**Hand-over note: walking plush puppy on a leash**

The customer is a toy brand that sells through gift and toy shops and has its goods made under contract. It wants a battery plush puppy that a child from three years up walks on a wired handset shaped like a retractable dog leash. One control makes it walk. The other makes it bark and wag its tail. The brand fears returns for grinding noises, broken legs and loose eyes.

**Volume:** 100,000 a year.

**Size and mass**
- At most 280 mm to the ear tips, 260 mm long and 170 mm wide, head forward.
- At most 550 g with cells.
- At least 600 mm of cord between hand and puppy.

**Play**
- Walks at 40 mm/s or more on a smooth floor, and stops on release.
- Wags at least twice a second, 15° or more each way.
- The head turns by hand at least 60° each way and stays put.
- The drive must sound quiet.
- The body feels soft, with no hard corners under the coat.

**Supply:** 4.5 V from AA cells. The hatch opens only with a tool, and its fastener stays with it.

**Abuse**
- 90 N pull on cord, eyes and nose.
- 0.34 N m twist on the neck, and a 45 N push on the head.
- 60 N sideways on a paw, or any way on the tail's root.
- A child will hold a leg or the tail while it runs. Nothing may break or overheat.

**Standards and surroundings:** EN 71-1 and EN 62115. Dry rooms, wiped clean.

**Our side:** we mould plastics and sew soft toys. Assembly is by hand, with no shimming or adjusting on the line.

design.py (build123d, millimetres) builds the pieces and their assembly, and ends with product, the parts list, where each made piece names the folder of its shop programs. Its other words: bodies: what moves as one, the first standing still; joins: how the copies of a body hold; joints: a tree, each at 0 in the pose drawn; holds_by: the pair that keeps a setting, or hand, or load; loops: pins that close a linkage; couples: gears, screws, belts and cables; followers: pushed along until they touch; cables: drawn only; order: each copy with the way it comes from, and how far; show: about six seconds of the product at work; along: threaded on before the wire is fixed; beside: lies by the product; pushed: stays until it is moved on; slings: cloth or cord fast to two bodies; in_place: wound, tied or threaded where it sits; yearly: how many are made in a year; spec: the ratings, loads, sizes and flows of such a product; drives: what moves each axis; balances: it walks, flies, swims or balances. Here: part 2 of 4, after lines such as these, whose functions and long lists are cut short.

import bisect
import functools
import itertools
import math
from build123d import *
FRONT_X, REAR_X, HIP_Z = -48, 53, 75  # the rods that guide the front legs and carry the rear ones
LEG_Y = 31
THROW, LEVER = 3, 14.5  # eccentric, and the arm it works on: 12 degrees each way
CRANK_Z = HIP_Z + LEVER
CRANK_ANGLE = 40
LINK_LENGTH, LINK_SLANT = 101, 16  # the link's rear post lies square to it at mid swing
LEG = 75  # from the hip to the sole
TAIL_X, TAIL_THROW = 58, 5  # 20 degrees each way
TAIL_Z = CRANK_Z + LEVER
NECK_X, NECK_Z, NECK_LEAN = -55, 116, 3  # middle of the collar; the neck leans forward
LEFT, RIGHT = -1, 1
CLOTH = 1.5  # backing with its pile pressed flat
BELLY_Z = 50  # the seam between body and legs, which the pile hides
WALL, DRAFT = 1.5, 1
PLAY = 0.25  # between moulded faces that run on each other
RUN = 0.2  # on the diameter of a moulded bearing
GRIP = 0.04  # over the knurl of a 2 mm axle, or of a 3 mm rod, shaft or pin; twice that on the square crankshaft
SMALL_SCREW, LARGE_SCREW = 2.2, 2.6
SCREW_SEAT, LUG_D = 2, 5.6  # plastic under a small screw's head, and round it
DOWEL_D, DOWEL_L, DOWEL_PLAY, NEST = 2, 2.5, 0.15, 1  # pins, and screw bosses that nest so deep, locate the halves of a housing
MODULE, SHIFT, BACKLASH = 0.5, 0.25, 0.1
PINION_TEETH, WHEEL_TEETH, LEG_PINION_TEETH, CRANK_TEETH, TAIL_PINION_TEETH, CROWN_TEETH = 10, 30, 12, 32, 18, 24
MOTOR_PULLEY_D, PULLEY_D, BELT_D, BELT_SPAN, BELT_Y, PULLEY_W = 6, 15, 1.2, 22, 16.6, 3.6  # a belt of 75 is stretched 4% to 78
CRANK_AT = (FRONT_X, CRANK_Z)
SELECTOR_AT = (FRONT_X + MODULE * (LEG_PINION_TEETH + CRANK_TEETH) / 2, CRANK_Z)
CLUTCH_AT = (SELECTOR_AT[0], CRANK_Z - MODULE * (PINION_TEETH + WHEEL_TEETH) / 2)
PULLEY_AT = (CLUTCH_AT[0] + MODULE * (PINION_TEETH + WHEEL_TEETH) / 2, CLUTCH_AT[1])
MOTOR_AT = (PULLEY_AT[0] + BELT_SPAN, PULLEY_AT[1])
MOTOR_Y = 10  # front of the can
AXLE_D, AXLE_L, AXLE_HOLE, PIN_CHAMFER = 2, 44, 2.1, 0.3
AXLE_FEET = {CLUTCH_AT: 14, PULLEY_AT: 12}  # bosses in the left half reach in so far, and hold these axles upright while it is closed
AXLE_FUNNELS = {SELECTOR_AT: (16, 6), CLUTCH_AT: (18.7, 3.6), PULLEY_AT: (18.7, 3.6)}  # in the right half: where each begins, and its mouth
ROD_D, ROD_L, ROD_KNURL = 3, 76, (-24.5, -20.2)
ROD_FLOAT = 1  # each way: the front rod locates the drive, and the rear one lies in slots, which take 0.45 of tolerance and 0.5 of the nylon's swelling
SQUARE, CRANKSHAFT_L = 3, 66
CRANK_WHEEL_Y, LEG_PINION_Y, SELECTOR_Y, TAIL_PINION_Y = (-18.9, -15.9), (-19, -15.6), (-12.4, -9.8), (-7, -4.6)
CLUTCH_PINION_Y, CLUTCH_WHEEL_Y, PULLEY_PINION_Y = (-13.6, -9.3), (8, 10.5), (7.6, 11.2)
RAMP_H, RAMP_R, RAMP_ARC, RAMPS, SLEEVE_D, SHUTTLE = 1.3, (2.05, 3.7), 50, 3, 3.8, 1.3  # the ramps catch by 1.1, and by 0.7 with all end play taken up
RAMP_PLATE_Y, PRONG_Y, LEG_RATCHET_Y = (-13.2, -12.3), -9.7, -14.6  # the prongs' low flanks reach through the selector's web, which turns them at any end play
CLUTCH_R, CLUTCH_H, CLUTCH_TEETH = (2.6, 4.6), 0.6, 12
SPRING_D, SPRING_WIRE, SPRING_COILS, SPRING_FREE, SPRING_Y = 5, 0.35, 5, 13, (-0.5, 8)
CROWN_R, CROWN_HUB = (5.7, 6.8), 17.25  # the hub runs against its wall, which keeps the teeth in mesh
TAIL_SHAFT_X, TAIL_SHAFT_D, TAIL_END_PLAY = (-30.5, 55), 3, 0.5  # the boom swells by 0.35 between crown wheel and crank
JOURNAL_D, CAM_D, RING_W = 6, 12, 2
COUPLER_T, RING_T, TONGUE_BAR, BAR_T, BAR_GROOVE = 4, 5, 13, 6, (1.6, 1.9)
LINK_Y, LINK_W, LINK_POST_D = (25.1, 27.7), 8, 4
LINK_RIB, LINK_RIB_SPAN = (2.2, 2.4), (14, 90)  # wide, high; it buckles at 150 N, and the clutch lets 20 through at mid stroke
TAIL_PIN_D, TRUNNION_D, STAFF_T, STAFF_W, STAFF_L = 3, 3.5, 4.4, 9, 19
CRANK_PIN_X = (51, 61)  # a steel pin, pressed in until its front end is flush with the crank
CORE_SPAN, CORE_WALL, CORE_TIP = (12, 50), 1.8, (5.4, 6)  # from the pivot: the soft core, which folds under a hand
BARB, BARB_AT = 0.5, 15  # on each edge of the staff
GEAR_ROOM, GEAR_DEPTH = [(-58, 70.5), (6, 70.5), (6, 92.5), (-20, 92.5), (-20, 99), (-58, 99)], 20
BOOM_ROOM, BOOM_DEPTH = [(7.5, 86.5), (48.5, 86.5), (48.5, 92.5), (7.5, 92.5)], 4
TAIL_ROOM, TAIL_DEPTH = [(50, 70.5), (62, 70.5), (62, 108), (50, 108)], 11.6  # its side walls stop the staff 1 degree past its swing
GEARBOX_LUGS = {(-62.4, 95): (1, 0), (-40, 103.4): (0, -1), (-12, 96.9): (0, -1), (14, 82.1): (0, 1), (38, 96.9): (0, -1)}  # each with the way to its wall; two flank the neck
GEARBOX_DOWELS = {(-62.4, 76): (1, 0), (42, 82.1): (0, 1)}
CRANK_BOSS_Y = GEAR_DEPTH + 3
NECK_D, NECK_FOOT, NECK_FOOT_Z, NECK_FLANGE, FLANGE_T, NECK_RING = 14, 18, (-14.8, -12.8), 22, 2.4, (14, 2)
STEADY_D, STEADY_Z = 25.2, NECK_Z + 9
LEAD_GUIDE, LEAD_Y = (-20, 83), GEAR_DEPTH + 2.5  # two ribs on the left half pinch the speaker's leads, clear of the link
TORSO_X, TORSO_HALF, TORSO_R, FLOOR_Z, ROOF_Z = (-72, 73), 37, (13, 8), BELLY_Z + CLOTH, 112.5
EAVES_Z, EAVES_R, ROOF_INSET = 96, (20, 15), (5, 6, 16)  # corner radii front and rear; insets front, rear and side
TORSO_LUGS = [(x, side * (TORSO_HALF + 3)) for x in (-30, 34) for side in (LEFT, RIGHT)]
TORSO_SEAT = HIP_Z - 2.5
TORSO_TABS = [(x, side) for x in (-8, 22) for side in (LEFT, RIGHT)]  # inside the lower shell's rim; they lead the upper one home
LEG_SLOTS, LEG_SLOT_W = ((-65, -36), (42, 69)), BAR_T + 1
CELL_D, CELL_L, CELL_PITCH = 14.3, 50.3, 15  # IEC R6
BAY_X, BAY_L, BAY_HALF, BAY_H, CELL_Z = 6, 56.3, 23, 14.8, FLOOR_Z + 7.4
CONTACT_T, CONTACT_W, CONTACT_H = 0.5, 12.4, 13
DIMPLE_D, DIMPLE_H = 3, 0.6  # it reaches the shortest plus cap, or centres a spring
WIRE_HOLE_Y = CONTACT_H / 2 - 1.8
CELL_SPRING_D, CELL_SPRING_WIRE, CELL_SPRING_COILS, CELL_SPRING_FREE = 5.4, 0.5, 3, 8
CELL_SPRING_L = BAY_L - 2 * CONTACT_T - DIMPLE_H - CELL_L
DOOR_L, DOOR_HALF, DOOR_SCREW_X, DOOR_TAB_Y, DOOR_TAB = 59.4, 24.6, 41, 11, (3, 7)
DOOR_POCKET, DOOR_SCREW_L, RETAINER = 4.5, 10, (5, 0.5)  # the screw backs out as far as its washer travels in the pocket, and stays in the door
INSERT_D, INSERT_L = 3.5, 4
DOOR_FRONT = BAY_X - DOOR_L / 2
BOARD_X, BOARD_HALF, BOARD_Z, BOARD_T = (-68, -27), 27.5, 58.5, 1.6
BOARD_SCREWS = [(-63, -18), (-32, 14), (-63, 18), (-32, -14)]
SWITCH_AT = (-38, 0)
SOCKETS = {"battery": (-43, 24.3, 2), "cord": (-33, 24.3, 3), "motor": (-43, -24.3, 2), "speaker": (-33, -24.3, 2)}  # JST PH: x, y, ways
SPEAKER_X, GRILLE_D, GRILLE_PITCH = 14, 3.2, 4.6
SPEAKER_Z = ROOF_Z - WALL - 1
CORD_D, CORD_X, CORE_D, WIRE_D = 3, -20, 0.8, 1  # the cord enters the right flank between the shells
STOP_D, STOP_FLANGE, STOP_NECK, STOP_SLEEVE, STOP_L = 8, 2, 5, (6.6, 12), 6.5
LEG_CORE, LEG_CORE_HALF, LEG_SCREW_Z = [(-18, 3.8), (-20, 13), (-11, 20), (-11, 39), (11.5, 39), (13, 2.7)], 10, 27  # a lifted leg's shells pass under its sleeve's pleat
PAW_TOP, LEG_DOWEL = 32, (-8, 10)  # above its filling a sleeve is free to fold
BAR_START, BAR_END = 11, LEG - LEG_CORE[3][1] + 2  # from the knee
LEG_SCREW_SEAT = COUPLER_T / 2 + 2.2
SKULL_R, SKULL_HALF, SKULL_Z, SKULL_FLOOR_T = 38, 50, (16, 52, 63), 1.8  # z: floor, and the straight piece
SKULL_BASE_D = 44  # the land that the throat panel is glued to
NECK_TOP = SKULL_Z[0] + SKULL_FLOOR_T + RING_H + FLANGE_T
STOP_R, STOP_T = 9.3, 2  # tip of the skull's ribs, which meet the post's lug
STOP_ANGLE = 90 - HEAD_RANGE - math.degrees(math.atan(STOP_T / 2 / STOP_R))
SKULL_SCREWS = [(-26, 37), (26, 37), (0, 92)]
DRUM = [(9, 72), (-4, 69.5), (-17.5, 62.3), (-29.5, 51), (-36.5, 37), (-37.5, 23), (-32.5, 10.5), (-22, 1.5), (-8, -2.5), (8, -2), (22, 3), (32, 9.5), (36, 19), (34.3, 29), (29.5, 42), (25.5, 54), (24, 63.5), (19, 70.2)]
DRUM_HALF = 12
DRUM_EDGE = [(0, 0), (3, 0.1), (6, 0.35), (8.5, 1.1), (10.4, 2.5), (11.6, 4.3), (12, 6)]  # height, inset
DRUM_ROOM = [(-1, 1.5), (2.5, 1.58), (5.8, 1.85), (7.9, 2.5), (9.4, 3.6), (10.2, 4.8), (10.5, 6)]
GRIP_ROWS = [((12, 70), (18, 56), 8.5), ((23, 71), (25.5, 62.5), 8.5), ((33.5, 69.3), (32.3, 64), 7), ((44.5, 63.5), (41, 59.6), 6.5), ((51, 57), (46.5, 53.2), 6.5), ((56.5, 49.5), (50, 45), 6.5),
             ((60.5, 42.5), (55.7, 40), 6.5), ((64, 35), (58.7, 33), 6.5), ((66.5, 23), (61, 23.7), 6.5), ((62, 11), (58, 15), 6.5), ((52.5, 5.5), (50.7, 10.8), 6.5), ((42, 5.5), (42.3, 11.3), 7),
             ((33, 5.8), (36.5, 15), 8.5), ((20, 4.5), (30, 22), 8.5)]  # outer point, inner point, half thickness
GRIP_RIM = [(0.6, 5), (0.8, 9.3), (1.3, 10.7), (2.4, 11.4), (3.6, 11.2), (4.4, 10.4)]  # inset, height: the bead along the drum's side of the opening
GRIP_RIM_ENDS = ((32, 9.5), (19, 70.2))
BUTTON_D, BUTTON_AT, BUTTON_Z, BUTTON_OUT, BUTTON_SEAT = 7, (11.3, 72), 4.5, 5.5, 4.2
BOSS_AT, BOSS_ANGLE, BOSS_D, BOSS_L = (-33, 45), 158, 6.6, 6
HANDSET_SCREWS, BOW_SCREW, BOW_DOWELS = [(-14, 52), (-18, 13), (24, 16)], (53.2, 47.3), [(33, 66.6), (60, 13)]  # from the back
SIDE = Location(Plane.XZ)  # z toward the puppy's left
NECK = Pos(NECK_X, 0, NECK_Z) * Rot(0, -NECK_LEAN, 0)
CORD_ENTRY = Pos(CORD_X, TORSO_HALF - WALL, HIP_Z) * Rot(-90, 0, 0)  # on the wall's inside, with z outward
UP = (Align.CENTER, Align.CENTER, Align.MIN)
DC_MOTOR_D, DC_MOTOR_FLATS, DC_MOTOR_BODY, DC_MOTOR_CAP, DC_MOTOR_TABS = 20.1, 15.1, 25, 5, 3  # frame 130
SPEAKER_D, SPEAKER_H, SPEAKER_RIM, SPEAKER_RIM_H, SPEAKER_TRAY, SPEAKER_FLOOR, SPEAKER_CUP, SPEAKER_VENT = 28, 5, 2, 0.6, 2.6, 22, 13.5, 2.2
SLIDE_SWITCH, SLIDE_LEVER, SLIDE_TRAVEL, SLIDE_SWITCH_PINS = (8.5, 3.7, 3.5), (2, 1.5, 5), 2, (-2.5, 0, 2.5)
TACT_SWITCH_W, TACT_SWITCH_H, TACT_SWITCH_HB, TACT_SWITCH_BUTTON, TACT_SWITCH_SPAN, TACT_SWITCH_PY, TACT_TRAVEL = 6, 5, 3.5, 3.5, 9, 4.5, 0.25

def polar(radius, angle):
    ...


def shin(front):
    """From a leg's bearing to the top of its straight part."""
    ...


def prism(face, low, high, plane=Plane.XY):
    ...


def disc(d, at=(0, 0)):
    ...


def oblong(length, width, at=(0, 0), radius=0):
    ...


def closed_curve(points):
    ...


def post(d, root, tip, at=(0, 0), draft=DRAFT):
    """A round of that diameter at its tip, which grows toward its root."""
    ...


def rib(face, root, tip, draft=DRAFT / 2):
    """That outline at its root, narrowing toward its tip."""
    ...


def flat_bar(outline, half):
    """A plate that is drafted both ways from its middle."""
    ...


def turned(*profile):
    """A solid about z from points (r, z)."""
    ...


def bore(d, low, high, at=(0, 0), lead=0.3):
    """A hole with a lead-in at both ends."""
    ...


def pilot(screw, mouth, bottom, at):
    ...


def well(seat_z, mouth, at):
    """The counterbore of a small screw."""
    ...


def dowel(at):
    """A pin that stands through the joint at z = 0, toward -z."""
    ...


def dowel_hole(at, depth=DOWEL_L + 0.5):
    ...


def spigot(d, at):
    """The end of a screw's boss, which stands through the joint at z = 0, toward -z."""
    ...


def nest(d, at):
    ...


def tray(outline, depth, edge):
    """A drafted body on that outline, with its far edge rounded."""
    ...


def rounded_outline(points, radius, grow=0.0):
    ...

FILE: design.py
def teeth(count, shift, phase, span):
    """Involute teeth of 20 degrees; phase is the angle of a tooth's middle."""
    pitch, slope = MODULE * count / 2, math.radians(20)
    addendum = 1 if count >= WHEEL_TEETH else 0.85  # a pinion's teeth are topped, or they would end in a point
    base, tip, root = pitch * math.cos(slope), pitch + MODULE * (addendum + shift), pitch - MODULE * (1.25 - shift)
    involute = lambda r: math.tan(a := math.acos(min(base / r, 1))) - a
    half = lambda r: math.degrees((math.pi / 2 + 2 * shift * math.tan(slope) - BACKLASH / (2 * MODULE)) / count + involute(pitch) - involute(r))
    foot_r = max(root, base)
    with BuildSketch() as outline:
        with BuildLine():
            for k in range(count):
                at = lambda r, side, turn=k: polar(r, phase + 360 * turn / count + side * half(r))
                for side in (-1, 1):
                    ThreePointArc(at(foot_r, side), at((foot_r + tip) / 2, side), at(tip, side))
                    if root < base:
                        Line(at(root, side), at(foot_r, side))
                Line(at(tip, -1), at(tip, 1))
                Line(at(root, 1), at(root, -1, k + 1))
        make_face()
    return prism(outline.face(), *span)


def gap_at(angle, count):
    return angle + 180 / count


def ramps(z, up, steep, way, root=0.3):
    """Ratchet teeth on the level z: the driving flank stands at the angle steep, and the ramp falls away from it that way."""
    inner, outer = RAMP_R
    flank = lambda turn, high: Wire.make_polygon([(*polar(r, steep + way * turn), z + up * h) for r, h in ((inner, -root), (outer, -root), (outer, high), (inner, high))])
    tooth = Solid.make_loft([flank(RAMP_ARC * k / 4, RAMP_H * high) for k, high in enumerate((1, 1, 0.65, 0.3, -0.05))], ruled=True)
    return [Rot(0, 0, 360 * k / RAMPS) * tooth for k in range(RAMPS)]


def clutch_teeth(z, up, phase):
    """Teeth with even flanks, which ride over each other against the spring."""
    vee = lambda r: Wire.make_polygon([(r, y * r * math.pi / CLUTCH_TEETH, z + up * h) for y, h in ((-0.8, -0.05), (-0.13, CLUTCH_H), (0.13, CLUTCH_H), (0.8, -0.05))])
    tooth = Solid.make_loft([vee(r) for r in CLUTCH_R], ruled=True)
    return [Rot(0, 0, phase + 360 * k / CLUTCH_TEETH) * tooth for k in range(CLUTCH_TEETH)]


def sheave(d):
    r, half = d / 2, PULLEY_W / 2
    side = [(r + 0.8, half), (r + 0.8, 0.95), (r - BELT_D / 2, 0.4)]
    return turned((0, BELT_Y + half), *((x, BELT_Y + y) for x, y in side), *((x, BELT_Y - y) for x, y in side[::-1]), (0, BELT_Y - half))


def square_bore(low, high, turn=0.0):
    size = SQUARE - 2 * GRIP
    rows = ((low, 0.5), (low + 0.3, 0), (high - 0.3, 0), (high, 0.5))
    return Solid.make_loft([Pos(0, 0, z) * Rot(0, 0, turn) * Wire.make_rect(size + lead, size + lead) for z, lead in rows], ruled=True)


def make_motor_pulley():
    low, high = MOTOR_Y + 2.5, BELT_Y + PULLEY_W / 2
    with BuildPart() as pulley:
        add([sheave(MOTOR_PULLEY_D), post(4.6, BELT_Y - 1.5, low)])
        add(bore(AXLE_D - GRIP, low, high, lead=0.2), mode=Mode.SUBTRACT)
    return pulley.part


def make_pulley_gear():
    low, high = PULLEY_PINION_Y[0], BELT_Y + PULLEY_W / 2
    with BuildPart() as gear:
        add(teeth(PINION_TEETH, SHIFT, gap_at(180, PINION_TEETH), PULLEY_PINION_Y))
        add([post(6.2, BELT_Y, PULLEY_PINION_Y[1]), sheave(PULLEY_D)])
        add(turned((2.6, high), (2.7, BELT_Y - 0.2), (5.2, BELT_Y - 0.2), (5.3, high)), mode=Mode.SUBTRACT)
        add(bore(AXLE_D - GRIP, low, high, lead=0.2), mode=Mode.SUBTRACT)
    return gear.part


def make_clutch_pinion():
    low, high = CLUTCH_PINION_Y[0], SPRING_Y[0] + 1.5
    with BuildPart() as gear:
        add(teeth(PINION_TEETH, SHIFT, gap_at(270, PINION_TEETH), CLUTCH_PINION_Y))
        add([post(6.2, CLUTCH_PINION_Y[1], CLUTCH_PINION_Y[1] + 1.2), post(SPRING_D + 0.2, CLUTCH_PINION_Y[1] + 1, SPRING_Y[0]), post(SPRING_D - 1.1, SPRING_Y[0], high)])
        add(bore(AXLE_D - GRIP, low, high, lead=0.2), mode=Mode.SUBTRACT)
    return gear.part


def make_clutch_wheel():
    low, high = CLUTCH_WHEEL_Y
    with BuildPart() as gear:
        add([teeth(WHEEL_TEETH, -SHIFT, 0, CLUTCH_WHEEL_Y), post(SPRING_D - 1.1, low, low - 2.5)])
        add(clutch_teeth(high, 1, 0))
        add(bore(AXLE_HOLE, low - 2.5, high, lead=0.15), mode=Mode.SUBTRACT)
    return gear.part


def make_clutch_disc():
    low = CLUTCH_WHEEL_Y[1] + CLUTCH_H
    with BuildPart() as plate:
        add([post(2 * CLUTCH_R[1] + 0.8, low, low + 1.5), post(4.6, low + 1.5, low + 3)])
        add(clutch_teeth(low, -1, gap_at(0, CLUTCH_TEETH)))
        add(bore(AXLE_D - GRIP, low, low + 3, lead=0.2), mode=Mode.SUBTRACT)
    return plate.part


def coil(d, wire, length):
    with BuildPart() as spring:
        Cylinder(d / 2, length, align=UP)
        Cylinder(d / 2 - wire, length, align=UP, mode=Mode.SUBTRACT)
    return spring.part


def make_clutch_spring():
    return coil(SPRING_D, SPRING_WIRE, SPRING_Y[1] - SPRING_Y[0])


def make_selector():
    """Its sleeve keeps the two pinions apart, and its windows turn the ramp plate."""
    low, high, outer = LEG_RATCHET_Y + 0.05, TAIL_PINION_Y[0] - 0.05, RAMP_R[1]
    with BuildPart() as gear:
        add(teeth(WHEEL_TEETH, -SHIFT, 90, SELECTOR_Y))
        add(prism(disc(2 * outer + 1.2), low, RAMP_PLATE_Y[1] + SHUTTLE), mode=Mode.SUBTRACT)
        with BuildSketch(Plane.XY.offset(low)):
            with PolarLocations(0, RAMPS):
                Polygon((0, 0), *(polar(2 * outer, turn) for turn in (-RAMP_ARC - 3, 3)), align=None)
            Circle(outer + RUN, mode=Mode.INTERSECT)
        extrude(amount=high - low, mode=Mode.SUBTRACT)
        add(prism(disc(SLEEVE_D), low, high))
        add(bore(AXLE_HOLE, low, high, lead=0.1), mode=Mode.SUBTRACT)
    return gear.part


def make_ramp_plate():
    """Its prongs reach through the selector. Whichever way it turns, the ramps that slip push it into the ones that drive."""
    (low, high), outer = RAMP_PLATE_Y, RAMP_R[1]
    with BuildPart() as plate:
        add(prism(disc(2 * outer + 0.6) - disc(SLEEVE_D + RUN), low, high))
        add([*ramps(low, -1, 0, 1), *ramps(PRONG_Y, 1, 0, -1, PRONG_Y - high + 0.3)])
    return plate.part


def make_leg_pinion():
    low = 0.2 - GEAR_DEPTH
    with BuildPart() as gear:
        add(teeth(LEG_PINION_TEETH, SHIFT, gap_at(180, LEG_PINION_TEETH), LEG_PINION_Y))
        add([post(4.4, LEG_PINION_Y[0], low), post(2 * RAMP_R[1] + 0.6, LEG_RATCHET_Y, LEG_PINION_Y[1]), *ramps(LEG_RATCHET_Y, 1, -0.5, -1)])
        add(bore(AXLE_HOLE, low, LEG_RATCHET_Y, lead=0.15), mode=Mode.SUBTRACT)
    return gear.part


def make_tail_pinion():
    low, high = TAIL_PINION_Y
    with BuildPart() as gear:
        add([teeth(TAIL_PINION_TEETH, 0, 0, TAIL_PINION_Y), post(4.6, high, high + 2)])
        add(ramps(low, -1, 0.5, 1))
        add(bore(AXLE_D - GRIP, low, high + 2, lead=0.2), mode=Mode.SUBTRACT)
    return gear.part


def make_crank_wheel():
    low, high = CRANK_WHEEL_Y
    with BuildPart() as gear:
        add([teeth(CRANK_TEETH, -SHIFT, 0, CRANK_WHEEL_Y), post(6.2, high, high + 2.2)])
        add(square_bore(low, high + 2.2, -CRANK_ANGLE), mode=Mode.SUBTRACT)
    return gear.part


def make_crown_wheel():
    """z runs back along the tail shaft, from the selector's axle."""
    pitch = MODULE * TAIL_PINION_TEETH / 2
    root, tip = pitch + 1.1 * MODULE, pitch - 0.8 * MODULE
    flanks = lambda r, wide, narrow: Wire.make_polygon([(r, -wide, root + 0.05), (r, -narrow, tip), (r, narrow, tip), (r, wide, root + 0.05)])
    with BuildPart() as gear:
        add([post(2 * CROWN_R[1] + 0.5, root, root + 1.5), post(TAIL_SHAFT_D + 2.4, root + 1.5, CROWN_HUB)])
        with PolarLocations(0, CROWN_TEETH, gap_at(270, CROWN_TEETH)):
            add(Solid.make_loft([flanks(CROWN_R[0], 0.42, 0.22), flanks(CROWN_R[1], 0.62, 0.11)], ruled=True))
        add(bore(TAIL_SHAFT_D - GRIP, root, CROWN_HUB, lead=0.2), mode=Mode.SUBTRACT)
    return gear.part


def wire_pin(d, length):
    with BuildPart() as pin:
        Cylinder(d / 2, length)
        chamfer(pin.edges().filter_by(GeomType.CIRCLE), PIN_CHAMFER)
    return pin.part


def make_axle():
    return wire_pin(AXLE_D, AXLE_L)


def make_tail_shaft():
    return wire_pin(TAIL_SHAFT_D, TAIL_SHAFT_X[1] - TAIL_SHAFT_X[0])


def make_hip_rod():
    return wire_pin(ROD_D, ROD_L)


def make_crankshaft():
    with BuildPart() as shaft:
        Box(SQUARE, SQUARE, CRANKSHAFT_L)
    return shaft.part


# ---------------------------------------------------------------- linkage
def make_eccentric():
    """Journal, shoulder, flange and cam; the cam is thrown toward +x."""
    low, flange, high = GEAR_DEPTH - 1, LINK_Y[0] - PLAY, LEG_Y + RING_T / 2 + 0.5
    with BuildPart() as cam:
        add([prism(disc(JOURNAL_D), low, CRANK_BOSS_Y + 0.2), post(JOURNAL_D + 1.6, flange - 1, CRANK_BOSS_Y + 0.2)])
        add([post(CAM_D + 3, flange, flange - 1.2, (THROW, 0)), post(CAM_D - 0.12, flange, high, (THROW, 0), DRAFT / 2)])
        chamfer(cam.faces().sort_by(Axis.Z)[-1].edges(), 0.3)
        with BuildSketch(Plane.XY.offset(high)):
            with Locations((THROW, 0)):
                Circle(CAM_D / 2 - WALL)
            Rectangle(SQUARE + 2 * WALL, CAM_D, mode=Mode.SUBTRACT)
            fillet(vertices(), 0.8)
        extrude(amount=flange - high, taper=DRAFT, mode=Mode.SUBTRACT)
        add(square_bore(low, high), mode=Mode.SUBTRACT)
    return cam.part


def make_link():
    """Its ribs face outward."""
    half = (LINK_Y[1] - LINK_Y[0]) / 2
    with BuildPart() as link:
        with BuildSketch(mode=Mode.PRIVATE) as outline:
            Circle(CAM_D / 2 + RING_W)
            Rectangle(LINK_LENGTH, LINK_W, align=(Align.MIN, Align.CENTER))
            with Locations((LINK_LENGTH, 0)):
                Circle(LINK_POST_D / 2 + RING_W + 1)
            fillet(vertices().filter_by(lambda v: abs(abs(v.Y) - LINK_W / 2) < 0.01), 5)
        add(flat_bar(outline, half))
        (wide, high), (start, end) = LINK_RIB, LINK_RIB_SPAN
        add([rib(oblong(end - start, wide, ((start + end) / 2, side * (LINK_W / 2 - wide / 2 - 0.05)), 1), half - 0.2, half + high, DRAFT) for side in (-1, 1)])
        add([bore(CAM_D + RUN, -half, half), bore(LINK_POST_D + RUN, -half, half, (LINK_LENGTH, 0))], mode=Mode.SUBTRACT)
    return link.part


def on_shin(front, down):
    """A point of the leg's straight part, in the coupler's own x and y."""
    x, _, z = (shin(front) * Pos(0, 0, -down)).position
    return x, z


def coupler_bar(front, start):
    """Wide down to the mouth of the leg's shells, and narrow from there to their screw."""
    with BuildSketch() as bar:
        for top, end, wide in ((start, BAR_END, TONGUE_BAR), (BAR_END, LEG - LEG_SCREW_Z, LUG_D + 1.4)):
            a, b = on_shin(front, top), on_shin(front, end)
            SlotCenterPoint(((a[0] + b[0]) / 2, (a[1] + b[1]) / 2), b, wide)
    return bar.sketch


def along_shin(front, top, end, wide, aside=0.0):
    """A slot on the leg's straight part, between the middles of its round ends."""
    a, b = Vector(on_shin(front, top)), Vector(on_shin(front, end))
    down = (b - a).normalized()
    return Pos((a + b) / 2 + Vector(-down.Y, down.X) * aside) * Rot(0, 0, math.degrees(math.atan2(down.Y, down.X))) * oblong(end - top + wide, wide, radius=wide / 2 - 0.01)


def bar_ribs(front):
    """The bar is deep where it passes the belly."""
    return flat_bar(along_shin(front, BAR_START + 2, BAR_END - 1, TONGUE_BAR - 0.2), BAR_T / 2)


def bar_grooves(front):
    wide, deep = BAR_GROOVE
    return [rib(along_shin(front, BAR_START - 2, BAR_END + 3, wide, aside * (TONGUE_BAR + wide) / 6), way * BAR_T / 2, way * (BAR_T / 2 - deep), DRAFT) for aside in (-1, 1) for way in (-1, 1)]


def make_front_coupler():
    """Its ring rides on the eccentric and its slot on the front rod, so the paw swings and lifts."""
    half = COUPLER_T / 2
    with BuildPart() as coupler:
        with BuildSketch(mode=Mode.PRIVATE) as outline:
            Circle(CAM_D / 2 + RING_W)
            with Locations((0, -LEVER + THROW)):
                SlotCenterToCenter(4 * THROW + 2, TONGUE_BAR + 1, rotation=90)
            add(coupler_bar(True, 4))
        add(flat_bar(outline, half))
        add([*bar_ribs(True), *(post(CAM_D + 2 * RING_W - 0.4, 0, way * RING_T / 2) for way in (-1, 1))])
        add(bar_grooves(True), mode=Mode.SUBTRACT)
        with BuildSketch():
            with Locations((0, -LEVER)):
                SlotCenterToCenter(2 * THROW + 0.6, ROD_D + RUN, rotation=90)
            with Locations(on_shin(True, LEG - LEG_SCREW_Z)):
                Circle(SMALL_SCREW / 2 + 0.1)
        extrude(amount=BAR_T, both=True, mode=Mode.SUBTRACT)
        add(bore(CAM_D + RUN, -RING_T / 2, RING_T / 2), mode=Mode.SUBTRACT)
    return coupler.part


def rear_coupler(side):
    """Hub and link post point inward."""
    half, reach_in, reach_out = COUPLER_T / 2, LEG_Y - LINK_Y[0], TORSO_HALF - WALL - 0.4 - LEG_Y
    at = polar(LEVER, 270 - LINK_SLANT)
    with BuildPart() as coupler:
        with BuildSketch(mode=Mode.PRIVATE) as outline:
            add(coupler_bar(False, 0))
            SlotCenterPoint((at[0] / 2, at[1] / 2), at, 2 * LINK_POST_D)
        add(flat_bar(outline, half))
        add(bar_ribs(False))
        add(bar_grooves(False), mode=Mode.SUBTRACT)
        add([post(ROD_D + 3, side * half, side * reach_in), post(ROD_D + 3, -side * half, -side * reach_out)])
        add(Pos(at) * turned((0, side * reach_in), (LINK_POST_D / 2 - 0.3, side * reach_in), (LINK_POST_D / 2, side * (reach_in - 0.3)), (LINK_POST_D / 2, 0), (0, 0)))
        add(post(1.8, -side * BAR_T, side * half / 2, at), mode=Mode.SUBTRACT)  # cored from behind
        add([bore(ROD_D + RUN, *sorted((side * reach_in, -side * reach_out))), prism(disc(SMALL_SCREW + 0.2, on_shin(False, LEG - LEG_SCREW_Z)), -half, half)], mode=Mode.SUBTRACT)
    return coupler.part


def make_left_rear_coupler():
    return rear_coupler(LEFT)


def make_right_rear_coupler():
    return rear_coupler(RIGHT)


@functools.cache
def leg_body(inset):
    toe, *corners, heel = LEG_CORE
    with BuildSketch() as outline:
        with BuildLine():
            Polyline(*LEG_CORE)
            ThreePointArc(heel, (0, CLOTH), toe)
        make_face()
        fillet(vertices(), 4)
        if inset:
            offset(amount=-inset)
    return tray(outline.face(), LEG_CORE_HALF - inset, 3 - inset)


def leg_shell(with_well):
    at, top = (0, LEG_SCREW_Z), LEG_CORE[3][1]
    with BuildPart() as shell:
        add(leg_body(0))
        add(leg_body(WALL), mode=Mode.SUBTRACT)
        with Locations((0, top, 0)):
            Box(TONGUE_BAR + RUN, 6, BAR_T + RUN, mode=Mode.SUBTRACT)
        add(post(DOWEL_D + 2.4, LEG_CORE_HALF - 1, 0, LEG_DOWEL))
        if with_well:
            add(post(2 * SMALL_SCREW + 3.2, LEG_CORE_HALF - 1, COUPLER_T / 2, at))
            add([well(LEG_SCREW_SEAT, LEG_CORE_HALF, at), prism(disc(SMALL_SCREW + 0.2, at), 0, LEG_CORE_HALF), dowel_hole(LEG_DOWEL, 6)], mode=Mode.SUBTRACT)
        else:
            add([post(2 * SMALL_SCREW + 0.4, LEG_CORE_HALF - 1, COUPLER_T / 2, at), dowel(LEG_DOWEL)])
            add(pilot(SMALL_SCREW, COUPLER_T / 2, LEG_CORE_HALF - WALL, at), mode=Mode.SUBTRACT)
            mirror(about=Plane.XY, mode=Mode.REPLACE)
    return shell.part


def make_left_leg_shell():
    return leg_shell(True)


def make_right_leg_shell():
    return leg_shell(False)


def make_tail_crank():
    """z runs back along the tail shaft; the steel pin is thrown toward +x."""
    low, back, face = TAIL_ROOM[0][0] + TAIL_END_PLAY, CRANK_PIN_X[0], TAIL_X - STAFF_T / 2 - 0.4
    with BuildPart() as crank:
        add([rib(oblong(TAIL_THROW + 8, 8, (TAIL_THROW / 2, 0), 3.5), face, back), post(TAIL_SHAFT_D + 3, back + 0.5, low)])
        add([bore(TAIL_SHAFT_D - GRIP, low, face, lead=0.2), bore(TAIL_PIN_D - GRIP, back, face, (TAIL_THROW, 0), lead=0.2)], mode=Mode.SUBTRACT)
    return crank.part


def make_crank_pin():
    return wire_pin(TAIL_PIN_D, CRANK_PIN_X[1] - CRANK_PIN_X[0])


def barbs(grow=0.0):
    """Along the tail, and across it."""
    edge = STAFF_W / 2 + grow
    return [(BARB_AT - grow, -edge - BARB), (BARB_AT + 3, -edge), (BARB_AT + 3, edge), (BARB_AT - grow, edge + BARB)]


def make_tail_staff():
    """z is its pivot and points back; +x points down to the slot."""
    front, rear, heel = TAIL_ROOM[0][0] - TAIL_X, TAIL_ROOM[1][0] - TAIL_X, LEVER + TAIL_THROW
    with BuildPart() as staff:
        with BuildSketch(mode=Mode.PRIVATE) as outline:
            Polygon((heel, -STAFF_W / 2), (heel, STAFF_W / 2), (1 - STAFF_L, STAFF_W / 2), (-STAFF_L, STAFF_W / 2 - 0.6), (-STAFF_L, 0.6 - STAFF_W / 2), (1 - STAFF_L, -STAFF_W / 2), align=None)
            with Locations((heel, 0)):
                Circle(STAFF_W / 2)
            Polygon(*[(-up, y) for up, y in barbs()[::-1]], align=None)
        add(flat_bar(outline, STAFF_T / 2))
        for wall, way in ((front, -1), (rear, 1)):
            add([post(TRUNNION_D + 1.6, 0, wall - way * PLAY), prism(disc(TRUNNION_D), *sorted((0, wall + way * (WALL + 0.3))))])
        with BuildSketch():
            with Locations((LEVER, 0)):
                SlotCenterToCenter(2 * TAIL_THROW + 0.5, TAIL_PIN_D + RUN)
        extrude(amount=STAFF_T, both=True, mode=Mode.SUBTRACT)
        add([post(1.5, wall + way * (WALL + 0.3), way * 1.2, draft=DRAFT / 2) for wall, way in ((front, -1), (rear, 1))], mode=Mode.SUBTRACT)
    return staff.part


def taper(*rows):
    """Through rounded oblongs: height, sizes in x and y, corner radius."""
    return Solid.make_loft([Pos(0, 0, z) * oblong(x, y, radius=r).outer_wire() for z, x, y, r in rows], ruled=True)


def tail_core_body():
    (low, high), x, y = CORE_SPAN, STAFF_T + 2 * CORE_WALL, STAFF_W + 2 * CORE_WALL
    return taper((low, x + 0.4, y + 0.4, 2), (STAFF_L + 2, x, y, 2), (high, *CORE_TIP, 2))


def make_tail_core():
    """A soft hollow finger that snaps over the staff's barbs. Its origin is the tail's pivot."""
    (low, high), tip = CORE_SPAN, [size - 2 * CORE_WALL for size in CORE_TIP]
    with BuildPart() as core:
        add(tail_core_body())
        add(taper((low, STAFF_T + 0.15, STAFF_W + 0.15, 0.1), (STAFF_L, STAFF_T, STAFF_W, 0.1)), mode=Mode.SUBTRACT)
        add(taper((STAFF_L, STAFF_T - 0.6, STAFF_W - 1.6, 0.6), (high - 3, *tip, 0.6)), mode=Mode.SUBTRACT)
        add(prism(Face(Wire.make_polygon([(y, up) for up, y in barbs(0.05)])), -STAFF_T / 2, STAFF_T / 2, Plane.YZ), mode=Mode.SUBTRACT)
    return core.part


# ---------------------------------------------------------------- gearbox: x, y here are the puppy's x, z; each half rises along z
def neck_plan(low, high, half):
    """A rectangle on the neck's axis, as the gearbox sees it."""
    return [(p.X, p.Z) for p in ((NECK * Pos(x, 0, z)).position for x, z in ((-half, low), (half, low), (half, high), (-half, high)))]


def gearbox_rooms(grow):
    """The rooms for gears, tail shaft, tail crank and the neck's foot, grown into their walls."""
    rooms = [tray(rounded_outline(plan, 2, grow), depth + grow, 0.5 + grow) for plan, depth in ((GEAR_ROOM, GEAR_DEPTH), (BOOM_ROOM, BOOM_DEPTH), (TAIL_ROOM, TAIL_DEPTH))]
    low, high = NECK_FOOT_Z
    return [*rooms, rib(Face(Wire.make_polygon(neck_plan(low - 0.1 - grow, high + 0.1 + grow, NECK_FOOT / 2 + 0.1 + grow))), 0, NECK_FOOT / 2 + 0.1 + grow)]


def gearbox_notches():
    """Half holes along the joint: tail shaft, trunnions, the staff's slot and the neck."""
    along = lambda d, z, x0, x1: Solid.make_cylinder(d / 2, x1 - x0, Plane((x0, z, 0), z_dir=(1, 0, 0)))
    neck = SIDE.inverse() * NECK * prism(disc(NECK_D + 0.2), NECK_FOOT_Z[1] - 1, NECK_FOOT_Z[1] + 5)
    slot = rib(oblong(STAFF_T + 1.6, 6, (TAIL_X, TAIL_ROOM[2][1] + 1)), -1, STAFF_W)
    return [along(TAIL_SHAFT_D + 0.1, CRANK_Z, GEAR_ROOM[4][0] - 1, TAIL_ROOM[0][0] + 1), along(TRUNNION_D + RUN, TAIL_Z, TAIL_ROOM[0][0] - 3, TAIL_ROOM[1][0] + 3), neck, slot]


def gearbox_half(side):
    outer, (mx, mz) = GEAR_DEPTH + WALL, MOTOR_AT
    axles = (SELECTOR_AT, CLUTCH_AT, PULLEY_AT)
    with BuildPart() as half:
        add(gearbox_rooms(WALL))
        add([solid for at, way in GEARBOX_LUGS.items() for solid in lug(at, way, 7 if side == LEFT else SCREW_SEAT)])
        add([solid for at, way in GEARBOX_DOWELS.items() for solid in lug(at, way, DOWEL_L)])
        add([post(AXLE_D + 3, GEAR_DEPTH, AXLE_L / 2 + 1.4, at) for at in axles])
        add([post(JOURNAL_D + 3.2, GEAR_DEPTH, CRANK_BOSS_Y, CRANK_AT), post(ROD_D + 3, GEAR_DEPTH, CRANK_BOSS_Y, (FRONT_X, HIP_Z))])
        add(post(ROD_D + 2.8, TAIL_DEPTH, LINK_Y[0] - PLAY, (REAR_X, HIP_Z)))
        if side == LEFT:
            add([rib(oblong(1.2, 4, (LEAD_GUIDE[0] + way * (WIRE_D + 0.65), LEAD_GUIDE[1])), GEAR_DEPTH, LEAD_Y + 1.5) for way in (-1, 1)])
        add(gearbox_rooms(0), mode=Mode.SUBTRACT)
        # bearing wall behind the crown wheel, and the rails that cradle the motor
        add(rib(oblong(WALL, 6.3, (GEAR_ROOM[3][0] + WALL / 2 + 0.2, CRANK_Z + 0.65)), GEAR_DEPTH + 0.3, 0))
        rails = [oblong(WALL, 9.4, (mx, mz + 8.7)), oblong(WALL, 5.4, (mx, mz - 6.7)), oblong(6.4, WALL, (mx + 8.2, mz)) if side == RIGHT else oblong(1.8, WALL, (mx + 10.5, mz))]
        rails += [oblong(3, WALL, (mx - 11.1, mz))] if side == LEFT else []
        can = prism((disc(DC_MOTOR_D + 0.1, MOTOR_AT) & oblong(30, DC_MOTOR_FLATS + 0.1, MOTOR_AT)).face(), -1, (MOTOR_Y if side == RIGHT else DC_MOTOR_BODY - MOTOR_Y) + 0.1)
        add([rib(rail, GEAR_DEPTH + 0.3, TAIL_SHAFT_D / 2 + 0.5) - can for rail in rails])
        mouths = [(at, AXLE_FEET.get(at, GEAR_DEPTH), AXLE_HOLE + 0.6) if side == LEFT else (at, *AXLE_FUNNELS[at]) for at in axles]
        add([post(max(mouth + 1.2, AXLE_D + 2.4), GEAR_DEPTH + 0.3, y, at) for at, y, mouth in mouths if y < GEAR_DEPTH])
        add([axle_hole(*mouth) for mouth in mouths], mode=Mode.SUBTRACT)
        rod = ROD_D - GRIP if side == LEFT else ROD_D + 0.15  # a rod's knurl passes the right half, and bites in the left
        add([bore(JOURNAL_D + RUN, GEAR_DEPTH, CRANK_BOSS_Y, CRANK_AT), bore(rod, GEAR_DEPTH, CRANK_BOSS_Y, (FRONT_X, HIP_Z)), bore(rod, TAIL_DEPTH, LINK_Y[0] - PLAY, (REAR_X, HIP_Z))], mode=Mode.SUBTRACT)
        add([post(ROD_D + 0.2, TAIL_DEPTH - 1, LINK_Y[0] - 4, (REAR_X, HIP_Z), DRAFT / 2), *gearbox_notches()], mode=Mode.SUBTRACT)
        if side == LEFT:
            add([dowel(at) for at in GEARBOX_DOWELS])
            add([pilot(SMALL_SCREW, 0, 7, at) for at in GEARBOX_LUGS], mode=Mode.SUBTRACT)
            add(prism(oblong(17, 5, MOTOR_AT, 2), GEAR_DEPTH - 1, outer + 1), mode=Mode.SUBTRACT)  # for the motor's leads
        else:
            add([*(prism(disc(SMALL_SCREW + 0.2, at), 0, SCREW_SEAT) for at in GEARBOX_LUGS), *map(dowel_hole, GEARBOX_DOWELS)], mode=Mode.SUBTRACT)
            mirror(about=Plane.XY, mode=Mode.REPLACE)
    return half.part


def lug(at, way, high):
    """A round on the joint, with a web as wide as itself to the wall that lies that way."""
    (x, z), (dx, dz) = at, way
    web = oblong(*((3.8, LUG_D - 0.4) if dx else (LUG_D - 0.4, 3.8)), (x + 1.9 * dx, z + 1.9 * dz))
    return [post(LUG_D, 0, high, at), rib(web, 0, min(high, BOOM_DEPTH + 1))]


def axle_hole(at, y, mouth):
    """Blind, from a lead-in of 40 degrees."""
    r, floor = AXLE_HOLE / 2, AXLE_L / 2 + 0.2
    return Pos(at) * turned((0, y - 0.1), (mouth / 2, y - 0.1), (mouth / 2, y), (r + 0.02, y + 1.2 * (mouth / 2 - r)), (r, floor), (0, floor))


def make_left_gearbox():
    return gearbox_half(LEFT)


def make_right_gearbox():
    return gearbox_half(RIGHT)


# ---------------------------------------------------------------- neck and skull
def steady_at():
    """Where the neck's axis passes through the top of the roof's tube."""
    return NECK_X + (NECK_Z - STEADY_Z) * math.tan(math.radians(NECK_LEAN)), 0


def make_neck_post():
    r, flange, floor, (low, high) = NECK_D / 2, NECK_FLANGE / 2, SKULL_Z[0], NECK_FOOT_Z
    with BuildPart() as neck:
        add([SIDE * rib(oblong(NECK_FOOT, high - low, (0, (low + high) / 2)), 0, way * NECK_FOOT / 2) for way in (-1, 1)])
        add(turned((0, high - 0.5), (r, high - 0.5), (r, floor - FLANGE_T - 0.2), (flange, floor - FLANGE_T), (flange, floor - 0.1), (r, floor),
                   (r, NECK_TOP - FLANGE_T), (flange, NECK_TOP - FLANGE_T + 0.1), (flange, NECK_TOP - 0.25), (0, NECK_TOP)))
        rim = turned((0, -3), (STEADY_D / 2, -3), (STEADY_D / 2, -0.6), (STEADY_D / 2 - 0.6, 0), (0, 0))
        add([NECK.inverse() * Pos(*steady_at(), STEADY_Z) * (rim & SIDE * rib(oblong(2 * STEADY_D, 2.6, (0, -1.4)), 0, way * STEADY_D, DRAFT)) for way in (-1, 1)])
        add(prism(Face(Wire.make_polygon([(0, -0.5), polar(flange - 0.1, -STOP_ANGLE), polar(flange - 0.1, STOP_ANGLE), (0, 0.5)])), NECK_TOP - 0.5, NECK_TOP + 3))  # the stop for the head's turn
        add(post(NECK_D - 4.2, low, NECK_TOP - WALL), mode=Mode.SUBTRACT)
    return neck.part


@functools.cache
def skull_body(inset):
    """Two half barrels about y with a straight piece between them, on a flat floor."""
    floor, low, high = SKULL_Z
    r, half = SKULL_R - inset, SKULL_HALF - inset
    with BuildSketch() as front:
        with BuildLine():
            Spline((0, -half), (r, 0), (0, half), tangents=((1, 0), (0, 1), (-1, 0)), tangent_scalars=(1.15, 1.35, 1.15))
            Line((0, half), (0, -half))
        make_face()
    profile = front.face()
    with BuildPart() as skull:
        add([Pos(0, 0, z) * Solid.revolve(profile, 180, Axis((0, 0, 0), (0, way, 0))) for z, way in ((low, 1), (high, -1))])
        add([prism(face, low, high) for face in (profile, Rot(0, 180, 0) * profile)])
        Cylinder(SKULL_BASE_D / 2 - inset, low - SKULL_R / 2, align=UP)
        for lean in (-0.6, 0.6):
            split(bisect_by=Plane.XY.rotated((lean * DRAFT, 0, 0)).move(Pos(0, 0, floor + inset * SKULL_FLOOR_T / WALL)))
    return skull.part.solid()


def skull_half(side):
    """The half on that side of the head's y; the right one has the screws' wells."""
    out = lambda z: -side * z
    with BuildPart() as half:
        add(skull_body(0))
        add(skull_body(WALL), mode=Mode.SUBTRACT)
        inside = [SIDE * post(2 * SMALL_SCREW + (3.2 if side < 0 else 0.8), out(SKULL_HALF), 0, at, DRAFT / 2) for at in SKULL_SCREWS]
        # a buttress on the floor, whose tip reaches over the post's flange to its stop
        clear = NECK_FLANGE / 2 + 0.5
        inside.append(SIDE * rib(oblong(STOP_T + 1.4, NECK_TOP + 6.4 - SKULL_Z[0], (0, (NECK_TOP + 6.4 + SKULL_Z[0]) / 2)), out(SKULL_HALF), out(clear)))
        inside.append(SIDE * rib(oblong(STOP_T, 5, (0, NECK_TOP + 2.9)), out(clear + 0.1), out(STOP_R)))
        add([solid & skull_body(WALL / 2) for solid in inside])
        split(bisect_by=Plane.XZ, keep=Keep.TOP if side < 0 else Keep.BOTTOM)
        add(prism(disc(NECK_D + PLAY), 0, NECK_TOP), mode=Mode.SUBTRACT)
        add(Pos(0, 0, SKULL_Z[0] + SKULL_FLOOR_T) * Rot(45, 0, 0) * prism(oblong(0.8, 0.8), -10, 10, Plane.YZ), mode=Mode.SUBTRACT)  # lead-in under the O-ring
        add(skull_holes(side), mode=Mode.SUBTRACT)
        if side < 0:
            add([SIDE * solid for at in SKULL_SCREWS for solid in (nest(2 * SMALL_SCREW + 0.4, at), prism(disc(SMALL_SCREW + 0.2, at), -1, 4))], mode=Mode.SUBTRACT)
        else:
            add([SIDE * spigot(2 * SMALL_SCREW + 0.4, at).mirror(Plane.XY) for at in SKULL_SCREWS])
            add([SIDE * pilot(SMALL_SCREW, NEST, -8, at) for at in SKULL_SCREWS], mode=Mode.SUBTRACT)
    return half.part


def skull_holes(side):
    """Wells for the screws' heads, or what cores out their bosses."""
    return [SIDE * (well(SCREW_SEAT + NEST, SKULL_HALF, at) if side < 0 else post(2.8, -SKULL_HALF, -7.5, at, DRAFT / 2)) for at in SKULL_SCREWS]


def make_left_skull():
    return skull_half(1)


def make_right_skull():
    return skull_half(-1)

# ---------------------------------------------------------------- torso
def torso_plan(z, front, rear, side, radii):
    x0, x1, half = TORSO_X[0] + front, TORSO_X[1] - rear, TORSO_HALF - side
    face = Face(Wire.make_polygon([(x0, -half, z), (x1, -half, z), (x1, half, z), (x0, half, z)]))
    for radius, x in zip(radii, (x0, x1)):
        face = face.fillet_2d(radius, [v for v in face.vertices() if abs(v.X - x) < 0.01])
    return face


@functools.cache
def upper_body(inset):
    rows = [torso_plan(HIP_Z, inset, inset, inset, [r - inset for r in TORSO_R])]
    for slope in range(0, 91, 15):
        out, up = polar(1, slope)
        lean = inset * out + (EAVES_Z - HIP_Z) * math.tan(math.radians(DRAFT)) + 0.5 * up
        radii = [r - lean - 4 * (1 - out) for r in EAVES_R]
        rows.append(torso_plan(EAVES_Z + (ROOF_Z - EAVES_Z - inset) * up, *(lean + (1 - out) * room for room in ROOF_INSET), radii))
    wires = [row.outer_wire() for row in rows]
    return (Solid.make_loft(wires[:2], ruled=True) + Solid.make_loft(wires[1:])).solid()


@functools.cache
def lower_body(inset):
    solid = rib(torso_plan(0, inset, inset, inset, [r - inset for r in TORSO_R]), HIP_Z, FLOOR_Z + inset, DRAFT)
    return solid.fillet(2.2 - inset, solid.faces().sort_by(Axis.Z)[0].edges())


def rod_seats(d, half, way):
    sections_at = [disc(d, (FRONT_X, HIP_Z)), oblong(d + 2 * ROD_FLOAT, d, (REAR_X, HIP_Z), d / 2 - 0.01)]
    rounds = [prism(face, *sorted((side * (TORSO_HALF - WALL), side * half)), Plane.XZ) for face in sections_at for side in (LEFT, RIGHT)]
    return [solid.split(Plane.XY.offset(HIP_Z), Keep.TOP if way > 0 else Keep.BOTTOM) for solid in rounds]


def cord_notch():
    return CORD_ENTRY * bore(STOP_NECK + 0.1, -0.3, WALL + 0.3, lead=0.5)


def torso_tab(x, side):
    """A rib up the lower shell's wall, which ends over the joint in a lead-in."""
    wall = TORSO_HALF - WALL
    outline = [(wall, FLOOR_Z + 1), (wall + 0.4, HIP_Z), (wall - 0.1, HIP_Z), (wall - 0.2, HIP_Z + 2), (wall - 1, HIP_Z + 3), (wall - 2, HIP_Z + 3), (wall - 2.5, FLOOR_Z + 1)]
    return Solid.make_loft([Wire.make_polygon([(x + way * (0.6 + (HIP_Z + 3 - z) * 0.01), side * y, z) for y, z in outline]) for way in (-1, 1)], ruled=True)


def torso_lugs(end):
    return [solid for x, y in TORSO_LUGS for solid in (post(2 * LARGE_SCREW + 0.6, HIP_Z, end, (x, y)), rib(oblong(3.6, 3.4, (x, y - math.copysign(2.2, y))), HIP_Z, end - math.copysign(0.4, end - HIP_Z)))]


def roof_openings():
    """For the neck, the tail and the speaker's sound."""
    grille = [(SPEAKER_X + GRILLE_PITCH * (i + j / 2), GRILLE_PITCH * j * math.sqrt(3) / 2) for i in range(-2, 3) for j in range(-2, 3) if abs(i + j) <= 2]
    faces = [oblong(7, 19, (TAIL_X, 0), 2), *(disc(GRILLE_D, at) for at in grille)]
    return [neck_bore(), *(prism(face, ROOF_Z - 8, ROOF_Z + 1) for face in faces)]


def neck_bore():
    return post(STEADY_D + PLAY, EAVES_Z + 7, STEADY_Z, steady_at(), DRAFT / 2)


def make_upper_shell():
    with BuildPart() as shell:
        add([upper_body(0), *torso_lugs(HIP_Z + 8.5), *rod_seats(ROD_D + 3, ROD_L / 2 + 1.6, 1)])
        add(post(STEADY_D + PLAY + 2 * WALL, EAVES_Z + 2, STEADY_Z, steady_at(), DRAFT / 2))
        add([upper_body(WALL), *rod_seats(ROD_D + 0.1, ROD_L / 2 + 0.2, 1), cord_notch()], mode=Mode.SUBTRACT)
        r, top = SPEAKER_D / 2, ROOF_Z - WALL / 2
        add(Pos(SPEAKER_X, 0) * turned((r - 2, top), (r - 1.95, SPEAKER_Z), (r + 0.1, SPEAKER_Z), (r + 0.2, SPEAKER_Z - 2), (r + 1.2, SPEAKER_Z - 2), (r + 1.3, top)))
        add([*roof_openings(), *(pilot(LARGE_SCREW, HIP_Z, HIP_Z + 8.5, at) for at in TORSO_LUGS)], mode=Mode.SUBTRACT)
    return shell.part


def bay(grow):
    """The room for the cells, grown into its walls; its ends stand nearly square for the contacts."""
    x, y, top = BAY_L / 2 + grow, BAY_HALF + grow, FLOOR_Z + BAY_H + grow
    return Solid.make_loft([Pos(BAY_X, 0, z) * Wire.make_rect(2 * (x + dx), 2 * (y + dy)) for z, dx, dy in ((FLOOR_Z, 0.14, 0.14), (top, 0, -0.14))], ruled=True)


def contact_places():
    """Each contact: its end of the bay, its middle in y, and how many cells it spans."""
    return [(-1, CELL_PITCH, 1), (1, -CELL_PITCH, 1), (1, CELL_PITCH / 2, 2), (-1, -CELL_PITCH / 2, 2)]


def contact_width(cells):
    return CONTACT_W + (cells - 1) * CELL_PITCH


def wire_windows():
    return [rib(oblong(4, 4, (BAY_X + end * (BAY_L / 2 + 1.9), y)), FLOOR_Z + BAY_H + 3, FLOOR_Z + BAY_H - 3.6) for end, y, cells in contact_places() if cells == 1]


def hook_windows():
    return [rib(oblong(DOOR_TAB[0] + 0.2, DOOR_TAB[1] + 0.6, (DOOR_FRONT - DOOR_TAB[0] / 2 - 0.3, side * DOOR_TAB_Y)), FLOOR_Z + WALL + 0.1, FLOOR_Z - WALL - 0.1) for side in (LEFT, RIGHT)]


def make_lower_shell():
    floor, roof = FLOOR_Z + WALL, FLOOR_Z + BAY_H
    with BuildPart() as shell:
        add([lower_body(0), *torso_lugs(TORSO_SEAT), *rod_seats(ROD_D + 3, ROD_L / 2 + 1.6, -1)])
        add([lower_body(WALL), *rod_seats(ROD_D + 0.1, ROD_L / 2 + 0.2, -1), cord_notch()], mode=Mode.SUBTRACT)
        add([torso_tab(*tab) for tab in TORSO_TABS])
        add(bay(WALL))
        add(bay(0), mode=Mode.SUBTRACT)
        # ribs between the cells, and channels that hold the contacts by their edges
        add([rib(oblong(36, 1.3, (BAY_X, side * CELL_PITCH / 2)), roof + 0.3, roof - 3.5) for side in (LEFT, RIGHT)])
        for end, y, wide in ((end, y, wide) for end in (-1, 1) for y, wide in ((-BAY_HALF + 1.1, 3), (BAY_HALF - 1.1, 3), (-end * CELL_PITCH / 2, 4.8))):
            add(rib(oblong(2.4, wide, (BAY_X + end * (BAY_L / 2 - 0.4), y)), roof + 0.3, FLOOR_Z + 1))
        add([rib(oblong(CONTACT_T + 0.4, contact_width(cells) + 0.45, (BAY_X + end * (BAY_L / 2 - CONTACT_T / 2 - 0.02), y)), FLOOR_Z, roof) for end, y, cells in contact_places()], mode=Mode.SUBTRACT)
        add(wire_windows(), mode=Mode.SUBTRACT)
        # the door's frame and hooks, the insert's boss, and the switch's guard
        add([rib(oblong(DOOR_L - 6, WALL, (BAY_X, side * (DOOR_HALF + 1))), FLOOR_Z + 0.3, BELLY_Z) for side in (LEFT, RIGHT)])
        add([rib(oblong(DOOR_TAB[0] + 1.4, DOOR_TAB[1] + 3.2, (DOOR_FRONT - DOOR_TAB[0] / 2 - 1.05, side * DOOR_TAB_Y)), FLOOR_Z + 0.3, FLOOR_Z - 2 * WALL) for side in (LEFT, RIGHT)])
        add(hook_windows(), mode=Mode.SUBTRACT)
        add(post(2 * INSERT_D, floor - 0.3, FLOOR_Z + INSERT_L + 3, (DOOR_SCREW_X, 0)))
        add(prism(disc(INSERT_D, (DOOR_SCREW_X, 0)), FLOOR_Z, FLOOR_Z + INSERT_L + 1.5), mode=Mode.SUBTRACT)
        add(rib(oblong(11, 9, SWITCH_AT, 2), FLOOR_Z + 0.3, BELLY_Z))
        add([rib(oblong(8.4, 6.4, SWITCH_AT, 1), BELLY_Z - 1, FLOOR_Z), prism(oblong(5.2, 2.6, SWITCH_AT), BELLY_Z, floor + 1)], mode=Mode.SUBTRACT)
        # the board's bosses, and the ribs that keep the links on their posts
        add([post(2 * SMALL_SCREW + 0.4, floor - 0.3, BOARD_Z, at) for at in BOARD_SCREWS])
        add([pilot(SMALL_SCREW, BOARD_Z, floor - 0.2, at) for at in BOARD_SCREWS], mode=Mode.SUBTRACT)
        add([rib(oblong(20, WALL, (REAR_X - 4, side * (LINK_Y[0] - PLAY - WALL / 2))), floor - 0.3, HIP_Z - 9) for side in (LEFT, RIGHT)])
        add([prism(oblong(x1 - x0, LEG_SLOT_W, ((x0 + x1) / 2, side * LEG_Y), 1.5), BELLY_Z, floor + 1) for x0, x1 in LEG_SLOTS for side in (LEFT, RIGHT)], mode=Mode.SUBTRACT)
        add([prism(disc(LARGE_SCREW + 0.2, at), TORSO_SEAT, HIP_Z) for at in TORSO_LUGS], mode=Mode.SUBTRACT)
    return shell.part


def make_battery_door():
    """z = 0 lies against the shell. It slides forward under the hooks and takes one captive screw."""
    with BuildPart() as door:
        with BuildSketch():
            with Locations((BAY_X, 0)):
                RectangleRounded(DOOR_L, 2 * DOOR_HALF, 3)
            with Locations((DOOR_SCREW_X - 4, 0)):
                SlotCenterToCenter(8, 11)
            with Locations(*[(DOOR_FRONT, side * DOOR_TAB_Y) for side in (LEFT, RIGHT)]):
                RectangleRounded(2 * DOOR_TAB[0], DOOR_TAB[1], 1)
        extrude(amount=-WALL, taper=DRAFT)
        at, seat_z = (DOOR_SCREW_X, 0), -DOOR_POCKET - WALL
        add(post(8.4, -WALL + 0.3, seat_z - 2.2, at))
        add([post(5.6, seat_z - 2.2, seat_z, at), post(RETAINER[0] + 0.4, 0, -DOOR_POCKET, at), prism(disc(2.7, at), seat_z, 0)], mode=Mode.SUBTRACT)
        add([rib(oblong(1.2, 14, (DOOR_FRONT + 5 + 2.6 * k, 0), 0.5), -WALL + 0.3, -WALL - 0.5) for k in range(3)])  # thumb grip
    return door.part


def dimples(cells):
    return [(k - (cells - 1) / 2) * CELL_PITCH for k in range(cells)]


def contact(cells):
    with BuildPart() as plate:
        with BuildSketch():
            RectangleRounded(contact_width(cells), CONTACT_H, 1)
            if cells == 1:
                with Locations((0, WIRE_HOLE_Y)):
                    Circle(0.6, mode=Mode.SUBTRACT)
        extrude(amount=CONTACT_T)
        for x in dimples(cells):
            dimple = Pos(x, 0) * turned((0, 0), (DIMPLE_D / 2 + DIMPLE_H, 0), (DIMPLE_D / 2, DIMPLE_H), (0, DIMPLE_H))
            add(Pos(0, 0, CONTACT_T) * dimple)
            add(dimple, mode=Mode.SUBTRACT)
    return plate.part


def make_end_contact():
    return contact(1)


def make_bridge_contact():
    return contact(2)


def make_cell_spring():
    return coil(CELL_SPRING_D, CELL_SPRING_WIRE, CELL_SPRING_L)


def socket_pins(x, y, ways):
    return [(x + 2 * k - ways + 1, y) for k in range(ways)]


def switch_pins():
    return [(SWITCH_AT[0] + x, SWITCH_AT[1]) for x in SLIDE_SWITCH_PINS]


def make_main_board():
    with BuildPart() as board:
        with BuildSketch():
            with Locations((sum(BOARD_X) / 2, 0)):
                RectangleRounded(BOARD_X[1] - BOARD_X[0], 2 * BOARD_HALF, 2)
            for d, places in ((SMALL_SCREW + 0.2, BOARD_SCREWS), (0.9, switch_pins()), (0.75, [at for socket in SOCKETS.values() for at in socket_pins(*socket)])):
                with Locations(*places):
                    Circle(d / 2, mode=Mode.SUBTRACT)
        extrude(amount=BOARD_T)
    return board.part


# ---------------------------------------------------------------- handset
def drum_outline(inset, z=0.0):
    curve = closed_curve(DRUM).edge()
    stations = [(curve @ (k / 60), curve % (k / 60)) for k in range(60)]
    return Wire([Edge.make_spline([at + Vector(-way.Y, way.X) * inset + Vector(0, 0, z) for at, way in stations], periodic=True, parameters=list(range(61)))])


@functools.cache
def drum(depth):
    share = depth / WALL
    return Solid.make_loft([drum_outline(a + share * (b - a), u + share * (v - u)) for (u, a), (v, b) in zip(DRUM_EDGE, DRUM_ROOM)])


@functools.cache
def grip(inset):
    """Half of the bow, lofted through arches from its outer to its inner edge."""
    arches = []
    for outer, inner, high in GRIP_ROWS:
        a, b = Vector(outer), Vector(inner)
        middle, half = (a + b) / 2, (b - a) / 2 - (b - a).normalized() * inset
        points = [middle + half * u + Vector(0, 0, (high - inset) * v if v else -2 * inset / WALL) for u, v in ((-1, 0), (-0.96, 0.4), (-0.84, 0.72), (-0.5, 0.94), (0, 1), (0.5, 0.94), (0.84, 0.72), (0.96, 0.4), (1, 0))]
        arches.append(Wire([Edge.make_spline(points, parameters=list(range(9))), Edge.make_line(points[-1], points[0])]))
    return Solid.make_loft(arches)


def grip_rim():
    """Its ends sink into the drum."""
    curve = closed_curve(DRUM).edge()
    start, end = (curve.param_at_point(curve.closest_points(Vertex(*at, 0))[0]) for at in GRIP_RIM_ENDS)
    ribs = []
    for k, sunk in enumerate((1.6, 0.4, *[0] * 9, 0.4, 1.6)):
        at, way = curve @ (t := start + (end - start) * k / 12), curve % t
        points = [at + Vector(-way.Y, way.X) * (inset + sunk / 2) + Vector(0, 0, z - sunk) for inset, z in GRIP_RIM]
        ribs.append(Wire([Edge.make_spline(points, parameters=list(range(len(points)))), Edge.make_line(points[-1], points[0])]))
    return Solid.make_loft(ribs)


CORD_BOSS = Pos(BOSS_AT) * Rot(0, 0, BOSS_ANGLE) * Rot(0, 90, 0)
KEY_TOP = BUTTON_AT[1] - BUTTON_SEAT - 1.2 - 1  # underside of a button's stem
KEYS = Pos(BUTTON_AT[0], KEY_TOP - TACT_SWITCH_H - BOARD_T) * Rot(-90, 0, 0)  # the handset's board, z toward the buttons


def button_at(z):
    return Pos(*BUTTON_AT, z) * Rot(-90, 0, 0)


def button_bore(way):
    return button_at(way * BUTTON_Z) * prism(disc(BUTTON_D + PLAY), -BUTTON_SEAT - 0.5, 30)


def handset_seats():
    """Each screw, and how far behind the joint its head bears."""
    return [*((at, SCREW_SEAT + NEST) for at in HANDSET_SCREWS), (BOW_SCREW, SCREW_SEAT)]


def bow_bosses(screw_boss):
    """They bridge the bow's channel, for its screw and its dowels."""
    return [post(d, DRUM_HALF, 0, at) & grip(WALL / 2) for at, d in ((BOW_SCREW, screw_boss), *((at, DOWEL_D + 2.4) for at in BOW_DOWELS))]
